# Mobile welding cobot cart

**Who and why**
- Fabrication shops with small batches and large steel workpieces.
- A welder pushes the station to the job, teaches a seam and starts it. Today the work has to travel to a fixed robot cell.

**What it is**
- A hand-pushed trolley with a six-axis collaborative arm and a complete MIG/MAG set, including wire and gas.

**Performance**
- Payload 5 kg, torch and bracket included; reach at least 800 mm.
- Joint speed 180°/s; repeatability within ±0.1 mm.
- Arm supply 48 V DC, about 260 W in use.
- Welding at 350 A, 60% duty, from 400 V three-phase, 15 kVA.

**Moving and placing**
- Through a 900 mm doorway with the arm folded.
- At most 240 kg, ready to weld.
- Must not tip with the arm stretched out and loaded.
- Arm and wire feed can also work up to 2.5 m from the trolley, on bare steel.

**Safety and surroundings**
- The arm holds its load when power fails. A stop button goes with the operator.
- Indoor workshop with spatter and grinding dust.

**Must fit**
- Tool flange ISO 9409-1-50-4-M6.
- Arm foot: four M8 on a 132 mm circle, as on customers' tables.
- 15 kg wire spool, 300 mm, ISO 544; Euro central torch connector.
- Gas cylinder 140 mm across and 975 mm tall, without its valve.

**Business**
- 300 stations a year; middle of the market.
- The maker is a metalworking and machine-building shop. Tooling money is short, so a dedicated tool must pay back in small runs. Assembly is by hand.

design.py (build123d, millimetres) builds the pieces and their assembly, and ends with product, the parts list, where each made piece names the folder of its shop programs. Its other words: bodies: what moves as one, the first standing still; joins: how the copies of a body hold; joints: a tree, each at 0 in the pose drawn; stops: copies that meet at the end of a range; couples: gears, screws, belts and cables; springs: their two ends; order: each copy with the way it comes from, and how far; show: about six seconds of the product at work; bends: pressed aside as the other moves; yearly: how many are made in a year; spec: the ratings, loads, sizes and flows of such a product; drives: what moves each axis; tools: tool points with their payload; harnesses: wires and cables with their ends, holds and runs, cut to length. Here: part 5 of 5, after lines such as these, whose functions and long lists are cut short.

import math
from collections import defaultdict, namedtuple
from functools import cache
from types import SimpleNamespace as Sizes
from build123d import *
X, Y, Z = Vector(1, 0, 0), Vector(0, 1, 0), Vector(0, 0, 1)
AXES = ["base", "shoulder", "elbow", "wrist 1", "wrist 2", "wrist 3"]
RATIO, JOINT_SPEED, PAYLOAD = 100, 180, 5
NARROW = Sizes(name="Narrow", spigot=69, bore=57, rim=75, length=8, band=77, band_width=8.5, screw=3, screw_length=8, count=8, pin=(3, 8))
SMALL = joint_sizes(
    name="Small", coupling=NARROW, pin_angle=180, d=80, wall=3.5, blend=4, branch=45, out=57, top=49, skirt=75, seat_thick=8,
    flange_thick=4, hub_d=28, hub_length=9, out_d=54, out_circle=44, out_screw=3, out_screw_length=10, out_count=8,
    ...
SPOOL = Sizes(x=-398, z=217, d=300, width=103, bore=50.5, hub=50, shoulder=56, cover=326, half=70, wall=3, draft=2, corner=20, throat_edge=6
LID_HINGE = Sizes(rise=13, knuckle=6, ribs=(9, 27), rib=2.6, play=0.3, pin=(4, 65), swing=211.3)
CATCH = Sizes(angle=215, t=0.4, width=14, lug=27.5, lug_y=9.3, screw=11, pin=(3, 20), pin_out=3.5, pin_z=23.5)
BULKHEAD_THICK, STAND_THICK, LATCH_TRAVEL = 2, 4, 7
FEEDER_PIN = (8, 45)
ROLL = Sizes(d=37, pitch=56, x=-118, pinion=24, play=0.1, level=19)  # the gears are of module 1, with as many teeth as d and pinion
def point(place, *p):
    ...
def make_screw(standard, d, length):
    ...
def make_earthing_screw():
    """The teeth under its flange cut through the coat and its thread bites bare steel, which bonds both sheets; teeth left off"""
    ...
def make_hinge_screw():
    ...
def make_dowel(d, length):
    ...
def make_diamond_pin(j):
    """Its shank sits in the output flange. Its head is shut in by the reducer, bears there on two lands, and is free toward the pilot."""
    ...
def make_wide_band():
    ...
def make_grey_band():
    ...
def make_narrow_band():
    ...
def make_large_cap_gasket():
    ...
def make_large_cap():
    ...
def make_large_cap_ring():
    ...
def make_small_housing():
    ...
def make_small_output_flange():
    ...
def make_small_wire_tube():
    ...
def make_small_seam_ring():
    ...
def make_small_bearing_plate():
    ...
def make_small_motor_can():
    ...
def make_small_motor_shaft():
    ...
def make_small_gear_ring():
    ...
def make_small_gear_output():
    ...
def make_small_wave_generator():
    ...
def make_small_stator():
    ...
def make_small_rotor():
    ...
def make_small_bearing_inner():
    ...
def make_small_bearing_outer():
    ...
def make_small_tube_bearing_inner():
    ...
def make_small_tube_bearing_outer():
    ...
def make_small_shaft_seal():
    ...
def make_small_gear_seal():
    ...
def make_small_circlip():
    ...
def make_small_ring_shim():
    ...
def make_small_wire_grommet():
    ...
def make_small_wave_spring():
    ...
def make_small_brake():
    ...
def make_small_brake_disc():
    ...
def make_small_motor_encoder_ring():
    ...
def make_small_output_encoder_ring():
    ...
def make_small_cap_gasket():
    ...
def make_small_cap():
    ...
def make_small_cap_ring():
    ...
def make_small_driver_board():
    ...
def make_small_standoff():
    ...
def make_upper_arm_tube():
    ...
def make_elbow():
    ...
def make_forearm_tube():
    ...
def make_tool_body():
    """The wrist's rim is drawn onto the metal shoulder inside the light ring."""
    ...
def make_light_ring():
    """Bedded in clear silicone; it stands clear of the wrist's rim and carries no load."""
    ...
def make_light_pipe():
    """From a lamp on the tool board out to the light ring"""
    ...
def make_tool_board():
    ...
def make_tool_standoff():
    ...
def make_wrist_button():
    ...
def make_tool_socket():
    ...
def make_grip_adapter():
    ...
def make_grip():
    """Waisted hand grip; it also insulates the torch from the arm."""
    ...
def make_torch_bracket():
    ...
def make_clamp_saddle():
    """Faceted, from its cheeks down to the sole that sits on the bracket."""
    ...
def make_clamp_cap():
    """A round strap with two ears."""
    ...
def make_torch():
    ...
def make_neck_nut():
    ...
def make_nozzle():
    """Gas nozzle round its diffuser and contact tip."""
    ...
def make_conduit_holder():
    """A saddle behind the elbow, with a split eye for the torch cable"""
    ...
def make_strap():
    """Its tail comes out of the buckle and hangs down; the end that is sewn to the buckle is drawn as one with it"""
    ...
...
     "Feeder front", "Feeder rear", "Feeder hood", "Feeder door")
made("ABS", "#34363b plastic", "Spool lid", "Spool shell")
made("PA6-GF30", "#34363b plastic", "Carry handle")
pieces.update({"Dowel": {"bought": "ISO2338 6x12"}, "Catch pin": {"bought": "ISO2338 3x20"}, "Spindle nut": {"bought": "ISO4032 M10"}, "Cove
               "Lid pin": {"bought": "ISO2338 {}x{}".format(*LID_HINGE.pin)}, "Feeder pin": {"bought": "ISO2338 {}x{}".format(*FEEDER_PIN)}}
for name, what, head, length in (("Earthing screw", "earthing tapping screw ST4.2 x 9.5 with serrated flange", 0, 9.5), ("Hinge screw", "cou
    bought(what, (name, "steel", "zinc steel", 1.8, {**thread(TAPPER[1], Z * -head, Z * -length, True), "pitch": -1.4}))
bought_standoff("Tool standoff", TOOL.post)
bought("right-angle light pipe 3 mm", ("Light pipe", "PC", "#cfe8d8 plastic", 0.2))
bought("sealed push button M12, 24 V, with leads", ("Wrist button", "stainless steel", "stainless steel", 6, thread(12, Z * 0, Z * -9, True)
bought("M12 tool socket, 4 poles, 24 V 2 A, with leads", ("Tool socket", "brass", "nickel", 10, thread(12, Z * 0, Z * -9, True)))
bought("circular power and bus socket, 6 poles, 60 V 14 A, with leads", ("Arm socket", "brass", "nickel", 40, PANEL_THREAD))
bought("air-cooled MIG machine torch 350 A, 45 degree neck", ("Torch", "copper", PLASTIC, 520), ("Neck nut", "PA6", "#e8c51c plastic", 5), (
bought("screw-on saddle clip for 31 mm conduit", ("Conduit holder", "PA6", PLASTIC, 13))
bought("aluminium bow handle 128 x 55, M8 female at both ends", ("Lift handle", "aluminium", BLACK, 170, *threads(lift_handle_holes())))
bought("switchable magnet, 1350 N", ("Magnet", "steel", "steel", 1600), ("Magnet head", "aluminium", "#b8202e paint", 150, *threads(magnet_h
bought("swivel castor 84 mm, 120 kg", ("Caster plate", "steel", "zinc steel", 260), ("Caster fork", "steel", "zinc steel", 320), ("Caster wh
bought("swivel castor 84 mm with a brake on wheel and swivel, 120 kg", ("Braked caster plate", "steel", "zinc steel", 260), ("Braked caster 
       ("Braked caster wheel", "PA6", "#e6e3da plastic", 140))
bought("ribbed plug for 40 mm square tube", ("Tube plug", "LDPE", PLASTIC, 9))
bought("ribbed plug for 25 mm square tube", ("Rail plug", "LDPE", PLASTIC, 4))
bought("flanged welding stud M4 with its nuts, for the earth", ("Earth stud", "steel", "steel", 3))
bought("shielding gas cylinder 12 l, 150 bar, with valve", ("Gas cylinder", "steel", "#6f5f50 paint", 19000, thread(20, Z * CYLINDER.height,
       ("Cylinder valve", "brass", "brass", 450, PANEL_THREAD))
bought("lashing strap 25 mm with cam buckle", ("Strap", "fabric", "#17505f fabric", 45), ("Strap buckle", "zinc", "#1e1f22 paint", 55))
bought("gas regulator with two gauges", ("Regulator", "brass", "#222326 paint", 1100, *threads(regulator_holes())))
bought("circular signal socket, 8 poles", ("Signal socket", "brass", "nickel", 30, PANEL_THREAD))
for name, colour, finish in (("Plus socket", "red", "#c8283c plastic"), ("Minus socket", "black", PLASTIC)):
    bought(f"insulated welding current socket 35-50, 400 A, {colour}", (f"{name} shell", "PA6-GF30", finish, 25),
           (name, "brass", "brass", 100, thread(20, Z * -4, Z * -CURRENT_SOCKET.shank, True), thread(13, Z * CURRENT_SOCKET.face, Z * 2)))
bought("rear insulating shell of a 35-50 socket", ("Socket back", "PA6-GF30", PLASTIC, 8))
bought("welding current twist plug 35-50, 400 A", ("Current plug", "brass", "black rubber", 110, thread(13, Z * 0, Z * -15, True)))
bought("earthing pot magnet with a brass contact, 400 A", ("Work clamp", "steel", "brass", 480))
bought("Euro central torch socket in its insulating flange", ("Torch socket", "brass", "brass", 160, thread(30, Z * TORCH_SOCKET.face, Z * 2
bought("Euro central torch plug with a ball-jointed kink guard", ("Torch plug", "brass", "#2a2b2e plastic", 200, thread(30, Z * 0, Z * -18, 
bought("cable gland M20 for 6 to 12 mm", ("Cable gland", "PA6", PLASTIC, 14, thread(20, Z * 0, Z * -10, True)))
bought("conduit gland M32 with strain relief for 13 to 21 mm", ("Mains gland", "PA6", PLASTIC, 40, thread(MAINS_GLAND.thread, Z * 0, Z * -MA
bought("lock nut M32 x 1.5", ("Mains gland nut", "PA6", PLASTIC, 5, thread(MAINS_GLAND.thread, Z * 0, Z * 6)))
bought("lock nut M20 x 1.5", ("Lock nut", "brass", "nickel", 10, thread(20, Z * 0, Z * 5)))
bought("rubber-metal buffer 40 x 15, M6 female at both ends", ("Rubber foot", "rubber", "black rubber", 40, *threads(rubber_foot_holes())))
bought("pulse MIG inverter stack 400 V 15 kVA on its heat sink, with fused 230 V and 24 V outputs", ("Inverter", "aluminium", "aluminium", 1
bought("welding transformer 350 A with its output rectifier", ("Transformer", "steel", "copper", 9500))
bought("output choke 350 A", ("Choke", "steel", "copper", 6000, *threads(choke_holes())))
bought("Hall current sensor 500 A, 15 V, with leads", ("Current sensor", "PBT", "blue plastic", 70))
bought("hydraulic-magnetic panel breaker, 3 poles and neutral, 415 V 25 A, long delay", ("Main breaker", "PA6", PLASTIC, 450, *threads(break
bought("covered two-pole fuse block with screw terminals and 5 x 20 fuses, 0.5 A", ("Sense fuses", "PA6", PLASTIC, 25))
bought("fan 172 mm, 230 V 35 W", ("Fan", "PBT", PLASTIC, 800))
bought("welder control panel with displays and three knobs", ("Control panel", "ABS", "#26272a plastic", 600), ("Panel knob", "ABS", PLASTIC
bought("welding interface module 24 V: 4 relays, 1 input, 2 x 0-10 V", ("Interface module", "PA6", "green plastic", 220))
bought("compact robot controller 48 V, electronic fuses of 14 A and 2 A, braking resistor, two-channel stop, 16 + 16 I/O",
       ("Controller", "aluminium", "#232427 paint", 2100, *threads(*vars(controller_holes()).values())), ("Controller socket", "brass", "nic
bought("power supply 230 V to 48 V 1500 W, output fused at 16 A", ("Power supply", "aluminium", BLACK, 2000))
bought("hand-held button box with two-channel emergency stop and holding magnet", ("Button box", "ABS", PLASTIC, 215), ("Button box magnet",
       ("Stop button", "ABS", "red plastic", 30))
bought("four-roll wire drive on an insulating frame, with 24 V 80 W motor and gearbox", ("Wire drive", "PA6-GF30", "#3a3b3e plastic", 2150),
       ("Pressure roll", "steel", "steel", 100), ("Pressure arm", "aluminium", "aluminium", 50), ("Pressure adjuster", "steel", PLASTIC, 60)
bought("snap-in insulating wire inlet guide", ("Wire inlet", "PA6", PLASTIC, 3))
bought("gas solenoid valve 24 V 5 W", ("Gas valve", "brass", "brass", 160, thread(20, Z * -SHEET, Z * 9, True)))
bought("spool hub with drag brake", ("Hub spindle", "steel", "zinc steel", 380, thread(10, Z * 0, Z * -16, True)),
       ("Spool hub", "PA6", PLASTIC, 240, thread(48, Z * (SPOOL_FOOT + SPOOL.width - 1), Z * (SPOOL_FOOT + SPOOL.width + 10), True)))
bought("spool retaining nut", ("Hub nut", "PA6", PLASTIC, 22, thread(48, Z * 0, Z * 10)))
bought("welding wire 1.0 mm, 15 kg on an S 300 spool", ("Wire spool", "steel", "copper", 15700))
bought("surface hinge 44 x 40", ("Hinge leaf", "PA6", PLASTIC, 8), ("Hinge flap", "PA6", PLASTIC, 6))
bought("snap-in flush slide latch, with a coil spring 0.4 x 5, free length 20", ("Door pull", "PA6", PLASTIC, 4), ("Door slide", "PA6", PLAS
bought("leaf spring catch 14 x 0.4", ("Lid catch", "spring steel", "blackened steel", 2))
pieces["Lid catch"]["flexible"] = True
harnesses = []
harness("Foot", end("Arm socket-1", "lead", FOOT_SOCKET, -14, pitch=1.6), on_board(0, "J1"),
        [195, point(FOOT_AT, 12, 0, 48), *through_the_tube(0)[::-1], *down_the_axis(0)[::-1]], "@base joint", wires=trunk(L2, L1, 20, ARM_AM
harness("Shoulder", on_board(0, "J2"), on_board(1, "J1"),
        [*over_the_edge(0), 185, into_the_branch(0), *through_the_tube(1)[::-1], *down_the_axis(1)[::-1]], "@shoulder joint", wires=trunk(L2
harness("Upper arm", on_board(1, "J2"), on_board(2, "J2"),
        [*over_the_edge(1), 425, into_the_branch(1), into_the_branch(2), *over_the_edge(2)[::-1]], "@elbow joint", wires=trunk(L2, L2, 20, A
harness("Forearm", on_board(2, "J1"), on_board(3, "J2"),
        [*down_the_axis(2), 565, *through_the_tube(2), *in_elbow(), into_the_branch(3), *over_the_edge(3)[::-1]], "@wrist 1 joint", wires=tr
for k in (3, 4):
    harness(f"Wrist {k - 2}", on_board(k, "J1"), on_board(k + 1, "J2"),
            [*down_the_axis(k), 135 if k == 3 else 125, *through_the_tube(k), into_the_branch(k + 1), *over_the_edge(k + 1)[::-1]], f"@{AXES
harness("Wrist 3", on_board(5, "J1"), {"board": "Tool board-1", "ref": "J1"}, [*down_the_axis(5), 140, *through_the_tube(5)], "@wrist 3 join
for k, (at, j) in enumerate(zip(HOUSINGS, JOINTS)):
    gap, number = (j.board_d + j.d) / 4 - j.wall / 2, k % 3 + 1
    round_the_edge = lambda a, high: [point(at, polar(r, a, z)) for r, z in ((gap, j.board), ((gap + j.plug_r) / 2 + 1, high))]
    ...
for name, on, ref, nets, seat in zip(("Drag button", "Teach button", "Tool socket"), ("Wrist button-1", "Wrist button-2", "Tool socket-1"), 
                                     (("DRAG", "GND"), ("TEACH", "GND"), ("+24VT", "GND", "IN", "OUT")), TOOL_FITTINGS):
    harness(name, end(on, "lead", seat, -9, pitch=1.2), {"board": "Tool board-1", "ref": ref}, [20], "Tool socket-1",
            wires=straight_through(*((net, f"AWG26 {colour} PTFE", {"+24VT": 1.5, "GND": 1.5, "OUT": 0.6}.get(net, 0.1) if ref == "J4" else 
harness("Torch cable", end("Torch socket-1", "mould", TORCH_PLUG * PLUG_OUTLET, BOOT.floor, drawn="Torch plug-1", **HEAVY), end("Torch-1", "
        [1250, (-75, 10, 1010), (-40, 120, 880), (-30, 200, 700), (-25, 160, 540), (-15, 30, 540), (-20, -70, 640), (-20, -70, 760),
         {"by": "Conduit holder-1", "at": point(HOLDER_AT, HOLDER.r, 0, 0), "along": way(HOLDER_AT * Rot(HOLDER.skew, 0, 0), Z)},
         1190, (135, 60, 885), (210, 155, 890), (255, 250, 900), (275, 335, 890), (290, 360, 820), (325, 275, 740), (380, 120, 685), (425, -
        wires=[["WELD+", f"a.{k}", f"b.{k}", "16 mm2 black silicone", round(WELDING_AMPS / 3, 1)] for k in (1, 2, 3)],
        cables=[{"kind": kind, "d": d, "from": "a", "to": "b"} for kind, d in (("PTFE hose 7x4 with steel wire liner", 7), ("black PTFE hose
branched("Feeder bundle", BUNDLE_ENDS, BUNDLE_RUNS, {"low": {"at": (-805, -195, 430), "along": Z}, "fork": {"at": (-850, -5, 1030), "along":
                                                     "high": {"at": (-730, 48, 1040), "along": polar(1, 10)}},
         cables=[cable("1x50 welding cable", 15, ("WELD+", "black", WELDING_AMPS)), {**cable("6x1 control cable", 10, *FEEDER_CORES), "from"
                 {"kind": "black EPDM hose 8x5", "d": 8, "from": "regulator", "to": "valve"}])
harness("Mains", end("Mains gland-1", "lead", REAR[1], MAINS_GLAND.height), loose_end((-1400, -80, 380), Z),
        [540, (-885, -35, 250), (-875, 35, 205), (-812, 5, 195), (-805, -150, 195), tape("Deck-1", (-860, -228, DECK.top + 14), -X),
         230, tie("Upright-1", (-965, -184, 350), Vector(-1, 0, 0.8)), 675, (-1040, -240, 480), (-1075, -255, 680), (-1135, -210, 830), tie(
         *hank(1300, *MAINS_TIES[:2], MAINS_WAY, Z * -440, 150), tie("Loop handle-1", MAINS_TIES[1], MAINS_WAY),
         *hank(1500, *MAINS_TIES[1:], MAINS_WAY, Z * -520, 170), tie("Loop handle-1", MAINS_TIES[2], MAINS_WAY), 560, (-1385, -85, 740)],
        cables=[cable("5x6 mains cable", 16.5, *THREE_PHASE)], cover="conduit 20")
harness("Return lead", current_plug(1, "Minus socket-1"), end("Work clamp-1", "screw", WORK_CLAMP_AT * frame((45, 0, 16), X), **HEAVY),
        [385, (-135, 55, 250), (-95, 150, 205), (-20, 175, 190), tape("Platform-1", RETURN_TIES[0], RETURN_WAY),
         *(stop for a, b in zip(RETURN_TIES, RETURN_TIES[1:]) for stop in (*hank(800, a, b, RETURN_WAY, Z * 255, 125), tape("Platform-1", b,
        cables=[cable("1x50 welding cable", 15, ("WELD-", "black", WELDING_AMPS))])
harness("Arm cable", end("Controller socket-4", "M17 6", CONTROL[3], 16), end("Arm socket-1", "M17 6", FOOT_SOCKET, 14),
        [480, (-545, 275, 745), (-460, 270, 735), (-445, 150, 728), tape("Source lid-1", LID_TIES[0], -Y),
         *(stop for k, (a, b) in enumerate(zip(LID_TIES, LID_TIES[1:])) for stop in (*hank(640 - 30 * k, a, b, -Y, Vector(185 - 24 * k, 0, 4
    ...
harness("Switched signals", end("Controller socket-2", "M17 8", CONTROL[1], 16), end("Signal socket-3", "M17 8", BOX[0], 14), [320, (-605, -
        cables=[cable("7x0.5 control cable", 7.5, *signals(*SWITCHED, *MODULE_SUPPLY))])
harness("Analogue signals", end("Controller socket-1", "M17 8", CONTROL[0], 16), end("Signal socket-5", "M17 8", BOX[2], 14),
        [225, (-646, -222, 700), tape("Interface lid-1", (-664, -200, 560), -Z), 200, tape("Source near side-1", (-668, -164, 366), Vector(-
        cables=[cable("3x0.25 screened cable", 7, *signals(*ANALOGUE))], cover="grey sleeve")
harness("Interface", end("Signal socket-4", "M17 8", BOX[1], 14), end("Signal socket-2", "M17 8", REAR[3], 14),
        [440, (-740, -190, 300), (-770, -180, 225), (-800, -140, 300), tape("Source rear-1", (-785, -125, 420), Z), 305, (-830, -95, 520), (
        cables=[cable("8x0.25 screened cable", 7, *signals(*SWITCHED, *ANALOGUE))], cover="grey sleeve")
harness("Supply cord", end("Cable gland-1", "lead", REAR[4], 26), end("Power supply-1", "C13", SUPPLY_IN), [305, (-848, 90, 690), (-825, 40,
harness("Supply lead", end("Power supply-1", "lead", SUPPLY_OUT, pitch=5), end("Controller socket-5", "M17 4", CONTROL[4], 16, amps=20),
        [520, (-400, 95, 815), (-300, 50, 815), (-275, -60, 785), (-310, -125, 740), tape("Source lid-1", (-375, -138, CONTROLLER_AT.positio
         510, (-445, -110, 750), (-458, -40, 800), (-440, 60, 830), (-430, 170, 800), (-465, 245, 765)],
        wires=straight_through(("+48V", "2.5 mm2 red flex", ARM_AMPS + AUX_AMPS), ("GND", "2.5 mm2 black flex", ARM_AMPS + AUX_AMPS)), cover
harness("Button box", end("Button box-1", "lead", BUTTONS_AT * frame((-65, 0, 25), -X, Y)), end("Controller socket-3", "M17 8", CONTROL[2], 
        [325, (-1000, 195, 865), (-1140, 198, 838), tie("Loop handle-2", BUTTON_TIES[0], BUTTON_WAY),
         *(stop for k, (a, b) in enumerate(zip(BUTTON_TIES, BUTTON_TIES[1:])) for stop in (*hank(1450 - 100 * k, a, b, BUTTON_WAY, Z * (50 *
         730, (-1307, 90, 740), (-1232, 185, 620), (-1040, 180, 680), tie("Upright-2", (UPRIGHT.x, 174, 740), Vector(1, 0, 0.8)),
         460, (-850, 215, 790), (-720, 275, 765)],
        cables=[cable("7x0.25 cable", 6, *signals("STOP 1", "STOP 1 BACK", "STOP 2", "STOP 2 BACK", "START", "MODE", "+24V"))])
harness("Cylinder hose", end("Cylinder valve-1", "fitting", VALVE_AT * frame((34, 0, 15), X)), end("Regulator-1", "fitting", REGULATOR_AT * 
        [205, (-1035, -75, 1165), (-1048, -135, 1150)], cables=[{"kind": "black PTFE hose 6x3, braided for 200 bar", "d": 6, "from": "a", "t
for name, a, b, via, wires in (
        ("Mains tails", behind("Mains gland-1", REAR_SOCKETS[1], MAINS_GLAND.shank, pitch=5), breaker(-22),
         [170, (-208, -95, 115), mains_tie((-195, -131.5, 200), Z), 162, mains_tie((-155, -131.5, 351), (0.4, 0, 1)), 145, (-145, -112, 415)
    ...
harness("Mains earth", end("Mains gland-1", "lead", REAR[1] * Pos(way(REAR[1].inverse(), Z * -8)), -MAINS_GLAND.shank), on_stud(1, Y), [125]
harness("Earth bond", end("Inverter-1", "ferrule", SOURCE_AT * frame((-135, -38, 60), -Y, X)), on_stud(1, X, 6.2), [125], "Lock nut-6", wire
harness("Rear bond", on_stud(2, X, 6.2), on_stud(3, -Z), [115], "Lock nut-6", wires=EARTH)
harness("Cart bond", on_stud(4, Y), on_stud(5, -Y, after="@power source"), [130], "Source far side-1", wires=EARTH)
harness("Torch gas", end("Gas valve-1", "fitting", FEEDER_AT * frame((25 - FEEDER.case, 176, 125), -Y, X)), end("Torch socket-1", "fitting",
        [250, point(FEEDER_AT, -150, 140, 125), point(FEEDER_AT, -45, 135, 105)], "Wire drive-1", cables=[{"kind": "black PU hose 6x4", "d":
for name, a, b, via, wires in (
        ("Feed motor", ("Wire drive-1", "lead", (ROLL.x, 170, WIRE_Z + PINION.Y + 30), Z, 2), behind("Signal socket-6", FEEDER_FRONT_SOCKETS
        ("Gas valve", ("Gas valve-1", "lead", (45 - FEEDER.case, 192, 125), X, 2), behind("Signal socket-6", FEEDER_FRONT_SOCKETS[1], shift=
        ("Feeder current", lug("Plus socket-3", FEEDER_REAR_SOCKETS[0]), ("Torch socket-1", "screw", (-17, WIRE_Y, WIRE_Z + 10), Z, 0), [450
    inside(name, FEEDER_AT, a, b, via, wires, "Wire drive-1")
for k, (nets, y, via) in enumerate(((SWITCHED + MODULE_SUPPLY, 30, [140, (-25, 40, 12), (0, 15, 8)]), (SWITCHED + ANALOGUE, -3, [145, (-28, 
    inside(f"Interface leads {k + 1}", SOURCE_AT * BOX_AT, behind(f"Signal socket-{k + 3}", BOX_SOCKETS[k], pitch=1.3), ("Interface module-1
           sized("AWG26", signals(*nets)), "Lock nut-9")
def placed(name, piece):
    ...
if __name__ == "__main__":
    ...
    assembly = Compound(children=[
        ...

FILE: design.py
        *placed("Wide band", make_wide_band()),  # Wide band
        *placed("Upper arm tube", make_upper_arm_tube()),  # Upper arm tube
        *placed("Elbow", make_elbow()),  # Elbow
        *placed("Forearm tube", make_forearm_tube()),  # Forearm tube
        *placed("Grey band", make_grey_band()),  # Grey band
        *placed("Small housing", make_small_housing()),  # Small housing
        *placed("Small motor can", make_small_motor_can()),  # Small motor can
        *placed("Small bearing plate", make_small_bearing_plate()),  # Small bearing plate
        *placed("Small stator", make_small_stator()),  # Small stator
        *placed("Small seam ring", make_small_seam_ring()),  # Small seam ring
        *placed("Small motor shaft", make_small_motor_shaft()),  # Small motor shaft
        *placed("Small rotor", make_small_rotor()),  # Small rotor
        *placed("Small wave generator", make_small_wave_generator()),  # Small wave generator
        *placed("Small motor encoder ring", make_small_motor_encoder_ring()),  # Small motor encoder ring
        *placed("Small output flange", make_small_output_flange()),  # Small output flange
        *placed("Small wire tube", make_small_wire_tube()),  # Small wire tube
        *placed("Small gear output", make_small_gear_output()),  # Small gear output
        *placed("Small output encoder ring", make_small_output_encoder_ring()),  # Small output encoder ring
        *placed("Small bearing inner", make_small_bearing_inner()),  # Small bearing inner
        *placed("Small bearing outer", make_small_bearing_outer()),  # Small bearing outer
        *placed("Small standoff", make_small_standoff()),  # Small standoff
        *placed("Small tube bearing inner", make_small_tube_bearing_inner()),  # Small tube bearing inner
        *placed("Small tube bearing outer", make_small_tube_bearing_outer()),  # Small tube bearing outer
        *placed("Small shaft seal", make_small_shaft_seal()),  # Small shaft seal
        *placed("Small gear seal", make_small_gear_seal()),  # Small gear seal
        *placed("Small circlip", make_small_circlip()),  # Small circlip
        *placed("Small ring shim", make_small_ring_shim()),  # Small ring shim
        *placed("Small driver board", make_small_driver_board()),  # Small driver board
        *placed("Small wire grommet", make_small_wire_grommet()),  # Small wire grommet
        *placed("Dowel 3x8", make_dowel(*NARROW.pin)),  # Dowel 3x8
        *placed("Small diamond pin", make_diamond_pin(SMALL)),  # Small diamond pin
        *placed("Small wave spring", make_small_wave_spring()),  # Small wave spring
        *placed("Small brake", make_small_brake()),  # Small brake
        *placed("Small brake disc", make_small_brake_disc()),  # Small brake disc
        *placed("Small gear ring", make_small_gear_ring()),  # Small gear ring
        *placed("Cap screw M3x30", make_screw("ISO4762", 3, 30)),  # Cap screw M3x30
        *placed("Cap screw M3x10", make_screw("ISO4762", 3, 10)),  # Cap screw M3x10
        *placed("Countersunk screw M3x8", make_screw("ISO10642", 3, 8)),  # Countersunk screw M3x8
        *placed("Narrow band", make_narrow_band()),  # Narrow band
        *placed("Tool body", make_tool_body()),  # Tool body
        *placed("Tool standoff", make_tool_standoff()),  # Tool standoff
        *placed("Tool board", make_tool_board()),  # Tool board
        *placed("Cap screw M3x5", make_screw("ISO4762", 3, 5)),  # Cap screw M3x5
        *placed("Wrist button", make_wrist_button()),  # Wrist button
        *placed("Tool socket", make_tool_socket()),  # Tool socket
        *placed("Light pipe", make_light_pipe()),  # Light pipe
        *placed("Light ring", make_light_ring()),  # Light ring
        *placed("Large cap gasket", make_large_cap_gasket()),  # Large cap gasket
        *placed("Large cap", make_large_cap()),  # Large cap
        *placed("Large cap ring", make_large_cap_ring()),  # Large cap ring
        *placed("Button screw M3x10", make_screw("ISO7380", 3, 10)),  # Button screw M3x10
        *placed("Small cap gasket", make_small_cap_gasket()),  # Small cap gasket
        *placed("Small cap", make_small_cap()),  # Small cap
        *placed("Small cap ring", make_small_cap_ring()),  # Small cap ring
        *placed("Button screw M2.5x10", make_screw("ISO7380", 2.5, 10)),  # Button screw M2.5x10
        *placed("Rubber foot", make_rubber_foot()),  # Rubber foot
        *placed("Panel knob", make_panel_knob()),  # Panel knob
        *placed("Source base", make_source_base()),  # Source base
        *placed("Source rear", make_source_rear()),  # Source rear
        *placed("Earth stud", make_earth_stud()),  # Earth stud
        *placed("Mains tie bar", make_mains_tie_bar()),  # Mains tie bar
        *placed("Output tie bar", make_output_tie_bar()),  # Output tie bar
        *placed("Sense fuses", make_sense_fuses()),  # Sense fuses
        *placed("Cap screw M6x8", make_screw("ISO4762", 6, 8)),  # Cap screw M6x8
        *placed("Inverter", make_inverter()),  # Inverter
        *placed("Tapping screw 4.2x9.5", make_screw("TAPPING", 4.2, 9.5)),  # Tapping screw 4.2x9.5
        *placed("Transformer", make_transformer()),  # Transformer
        *placed("Choke", make_choke()),  # Choke
        *placed("Current sensor", make_current_sensor()),  # Current sensor
        *placed("Button screw M4x8", make_screw("ISO7380", 4, 8)),  # Button screw M4x8
        *placed("Source front", make_source_front()),  # Source front
        *placed("Earthing screw", make_earthing_screw()),  # Earthing screw
        *placed("Fan", make_fan()),  # Fan
        *placed("Control panel", make_control_panel()),  # Control panel
        *placed("Mains gland", make_mains_gland()),  # Mains gland
        *placed("Mains gland nut", make_mains_gland_nut()),  # Mains gland nut
        *placed("Plus socket", make_current_socket()),  # Plus socket
        *placed("Plus socket shell", make_socket_shell()),  # Plus socket shell
        *placed("Socket back", make_socket_back()),  # Socket back
        *placed("Lock nut", make_lock_nut()),  # Lock nut
        *placed("Minus socket", make_current_socket()),  # Minus socket
        *placed("Minus socket shell", make_socket_shell()),  # Minus socket shell
        *placed("Signal socket", make_signal_socket()),  # Signal socket
        *placed("Cable gland", make_cable_gland()),  # Cable gland
        *placed("Main breaker", make_main_breaker()),  # Main breaker
        *placed("Button screw M3x6", make_screw("ISO7380", 3, 6)),  # Button screw M3x6
        *placed("Controller", make_controller()),  # Controller
        *placed("Controller socket", make_controller_socket()),  # Controller socket
        *placed("Source lid", make_source_lid()),  # Source lid
        *placed("Button screw M4x10", make_screw("ISO7380", 4, 10)),  # Button screw M4x10
        *placed("Power supply", make_power_supply()),  # Power supply
        *placed("Cap screw M4x60", make_screw("ISO4762", 4, 60)),  # Cap screw M4x60
        *placed("Source far side", make_source_far_side()),  # Source far side
        *placed("Source near side", make_source_near_side()),  # Source near side
        *placed("Interface tray", make_interface_tray()),  # Interface tray
        *placed("Interface lid", make_interface_lid()),  # Interface lid
        *placed("Interface module", make_interface_module()),  # Interface module
        *placed("Feeder base", make_feeder_base()),  # Feeder base
        *placed("Stand rib", make_stand_rib()),  # Stand rib
        *placed("Spool stand", make_spool_stand()),  # Spool stand
        *placed("Bulkhead", make_bulkhead()),  # Bulkhead
        *placed("Feeder front", make_feeder_front()),  # Feeder front
        *placed("Feeder rear", make_feeder_rear()),  # Feeder rear
        *placed("Torch socket", make_torch_socket()),  # Torch socket
        *placed("Torch socket flange", make_torch_socket_flange()),  # Torch socket flange
        *placed("Gas valve", make_gas_valve()),  # Gas valve
        *placed("Spool shell", make_spool_shell()),  # Spool shell
        *placed("Lid pin", make_dowel(*LID_HINGE.pin)),  # Lid pin
        *placed("Button screw M4x12", make_screw("ISO7380", 4, 12)),  # Button screw M4x12
        *placed("Cover nut", make_cover_nut()),  # Cover nut
        *placed("Wire inlet", make_wire_inlet()),  # Wire inlet
        *placed("Hub spindle", make_hub_spindle()),  # Hub spindle
        *placed("Spool hub", make_spool_hub()),  # Spool hub
        *placed("Spindle nut", make_spindle_nut()),  # Spindle nut
        *placed("Wire spool", make_wire_spool()),  # Wire spool
        *placed("Hub nut", make_hub_nut()),  # Hub nut
        *placed("Spool lid", make_spool_lid()),  # Spool lid
        *placed("Catch pin", make_dowel(*CATCH.pin)),  # Catch pin
        *placed("Lid catch", make_lid_catch()),  # Lid catch
        *placed("Carry handle", make_carry_handle()),  # Carry handle
        *placed("Handle post", make_handle_post()),  # Handle post
        *placed("Button screw M6x35", make_screw("ISO7380", 6, 35)),  # Button screw M6x35

        *placed("Handle nut", make_handle_nut()),  # Handle nut
        *placed("Feeder pin", make_dowel(*FEEDER_PIN)),  # Feeder pin
        *placed("Wire drive", make_wire_drive()),  # Wire drive
        *placed("Feed pinion", make_feed_pinion()),  # Feed pinion
        *placed("Pressure adjuster", make_pressure_adjuster()),  # Pressure adjuster
        *placed("Pressure arm", make_pressure_arm()),  # Pressure arm
        *placed("Feed roll", make_feed_roll()),  # Feed roll
        *placed("Pressure roll", make_pressure_roll()),  # Pressure roll
        *placed("Feeder hood", make_feeder_hood()),  # Feeder hood
        *placed("Feeder door", make_feeder_door()),  # Feeder door
        *placed("Door pull", make_door_pull()),  # Door pull
        *placed("Door slide", make_door_slide()),  # Door slide
        *placed("Latch spring", make_latch_spring()),  # Latch spring
        *placed("Hinge leaf", make_hinge_leaf()),  # Hinge leaf
        *placed("Hinge flap", make_hinge_flap()),  # Hinge flap
        *placed("Hinge screw", make_hinge_screw()),  # Hinge screw
        *placed("Button box magnet", make_button_box_magnet()),  # Button box magnet
        *placed("Button box", make_button_box()),  # Button box
        *placed("Stop button", make_stop_button()),  # Stop button
        *placed("Gas cylinder", make_gas_cylinder()),  # Gas cylinder
        *placed("Cylinder valve", make_cylinder_valve()),  # Cylinder valve
        *placed("Strap", make_strap()),  # Strap
        *placed("Strap buckle", make_strap_buckle()),  # Strap buckle
        *placed("Regulator", make_regulator()),  # Regulator
        *placed("Cap screw M6x12", make_screw("ISO4762", 6, 12)),  # Cap screw M6x12
        *placed("Dowel", make_dowel(6, 12)),  # Dowel
        *placed("Clamp saddle", make_clamp_saddle()),  # Clamp saddle
        *placed("Clamp cap", make_clamp_cap()),  # Clamp cap
        *placed("Torch", make_torch()),  # Torch
        *placed("Neck nut", make_neck_nut()),  # Neck nut
        *placed("Nozzle", make_nozzle()),  # Nozzle
        *placed("Conduit holder", make_conduit_holder()),  # Conduit holder
        *placed("Grip adapter", make_grip_adapter()),  # Grip adapter
        *placed("Grip", make_grip()),  # Grip
        *placed("Countersunk screw M4x20", make_screw("ISO10642", 4, 20)),  # Countersunk screw M4x20
        *placed("Torch bracket", make_torch_bracket()),  # Torch bracket
        *placed("Cap screw M5x20", make_screw("ISO4762", 5, 20)),  # Cap screw M5x20
        *placed("Work clamp", make_work_clamp()),  # Work clamp
        *placed("Torch plug", make_torch_plug()),  # Torch plug
        *placed("Current plug", make_current_plug()),  # Current plug
    ])


def stroke(seconds, angles, wire=0, **more):
    """wire: the millimetres fed so far."""
    return {"move": {**dict(zip(AXES, angles)), "feed": round(math.degrees(2 * wire / ROLL.pinion)), "spool": round(math.degrees(2 * wire / SPOOL.d))}, "seconds": seconds, **more}


show = [stroke(1.2, (7, -1, -2, -46, 3, -5)), stroke(0.6, (8, -4, -18, -63, 4, -8)),
        stroke(0.9, (14, -6, -13, -60, -2, -7), 150, steady=True), stroke(0.9, (20, -10, -7, -59, -7, -6), 300, steady=True), stroke(0.9, (25, -16, 0, -58, -12, -5), 450, steady=True),
        stroke(0.6, (25, -12, 14, -41, -14, -3), 450), stroke(1.2, (0, 0, 0, 0, 0, 0), 450)]

product = {
    "name": "Mobile welding cobot cart",
    "yearly": 300,
    "pieces": pieces,
    "bodies": bodies,
    "joins": joins,
    "joints": joints,
    "couples": couples,
    "drives": drives,
    "stops": [{"joint": joint, "at": at, "between": [f"{a}-1", f"{b}-1"]} for joint, at, a, b in (
        ("door", 0, "Feeder door", "Feeder front"), ("door", 180, "Hinge flap", "Hinge leaf"), ("latch", 0, "Door slide", "Door pull"), ("latch", LATCH_TRAVEL, "Door slide", "Door pull"),
        ("spool lid", 0, "Spool lid", "Spool shell"), ("spool lid", LID_HINGE.swing, "Spool lid", "Spool shell"))],
    "springs": [{"copy": "Latch spring-1", "from": ["latch", point(FEEDER_AT * LATCH_SPRING.at, Z * 0)], "to": ["door", point(FEEDER_AT * LATCH_SPRING.at, Z * LATCH_SPRING.length)]}],
    "bends": [["Lid catch-1", "Catch pin-1"]],
    "tools": [{"on": "Tool body-1", "at": FLANGE_AT.position, "payload_kg": PAYLOAD}],
    "harnesses": harnesses,
    "order": order,
    "show": show,
    # Volts and watts are the arm's alone; the welding set takes 400 V and 15 kVA, and its gas runs only in hoses and bought valves
    "spec": {"grams": 210000, "volts": 48, "watts": 260, "mates": [["Tool body-1", "PCD 50"], ["Foot-1", "PCD 132"]]},
}
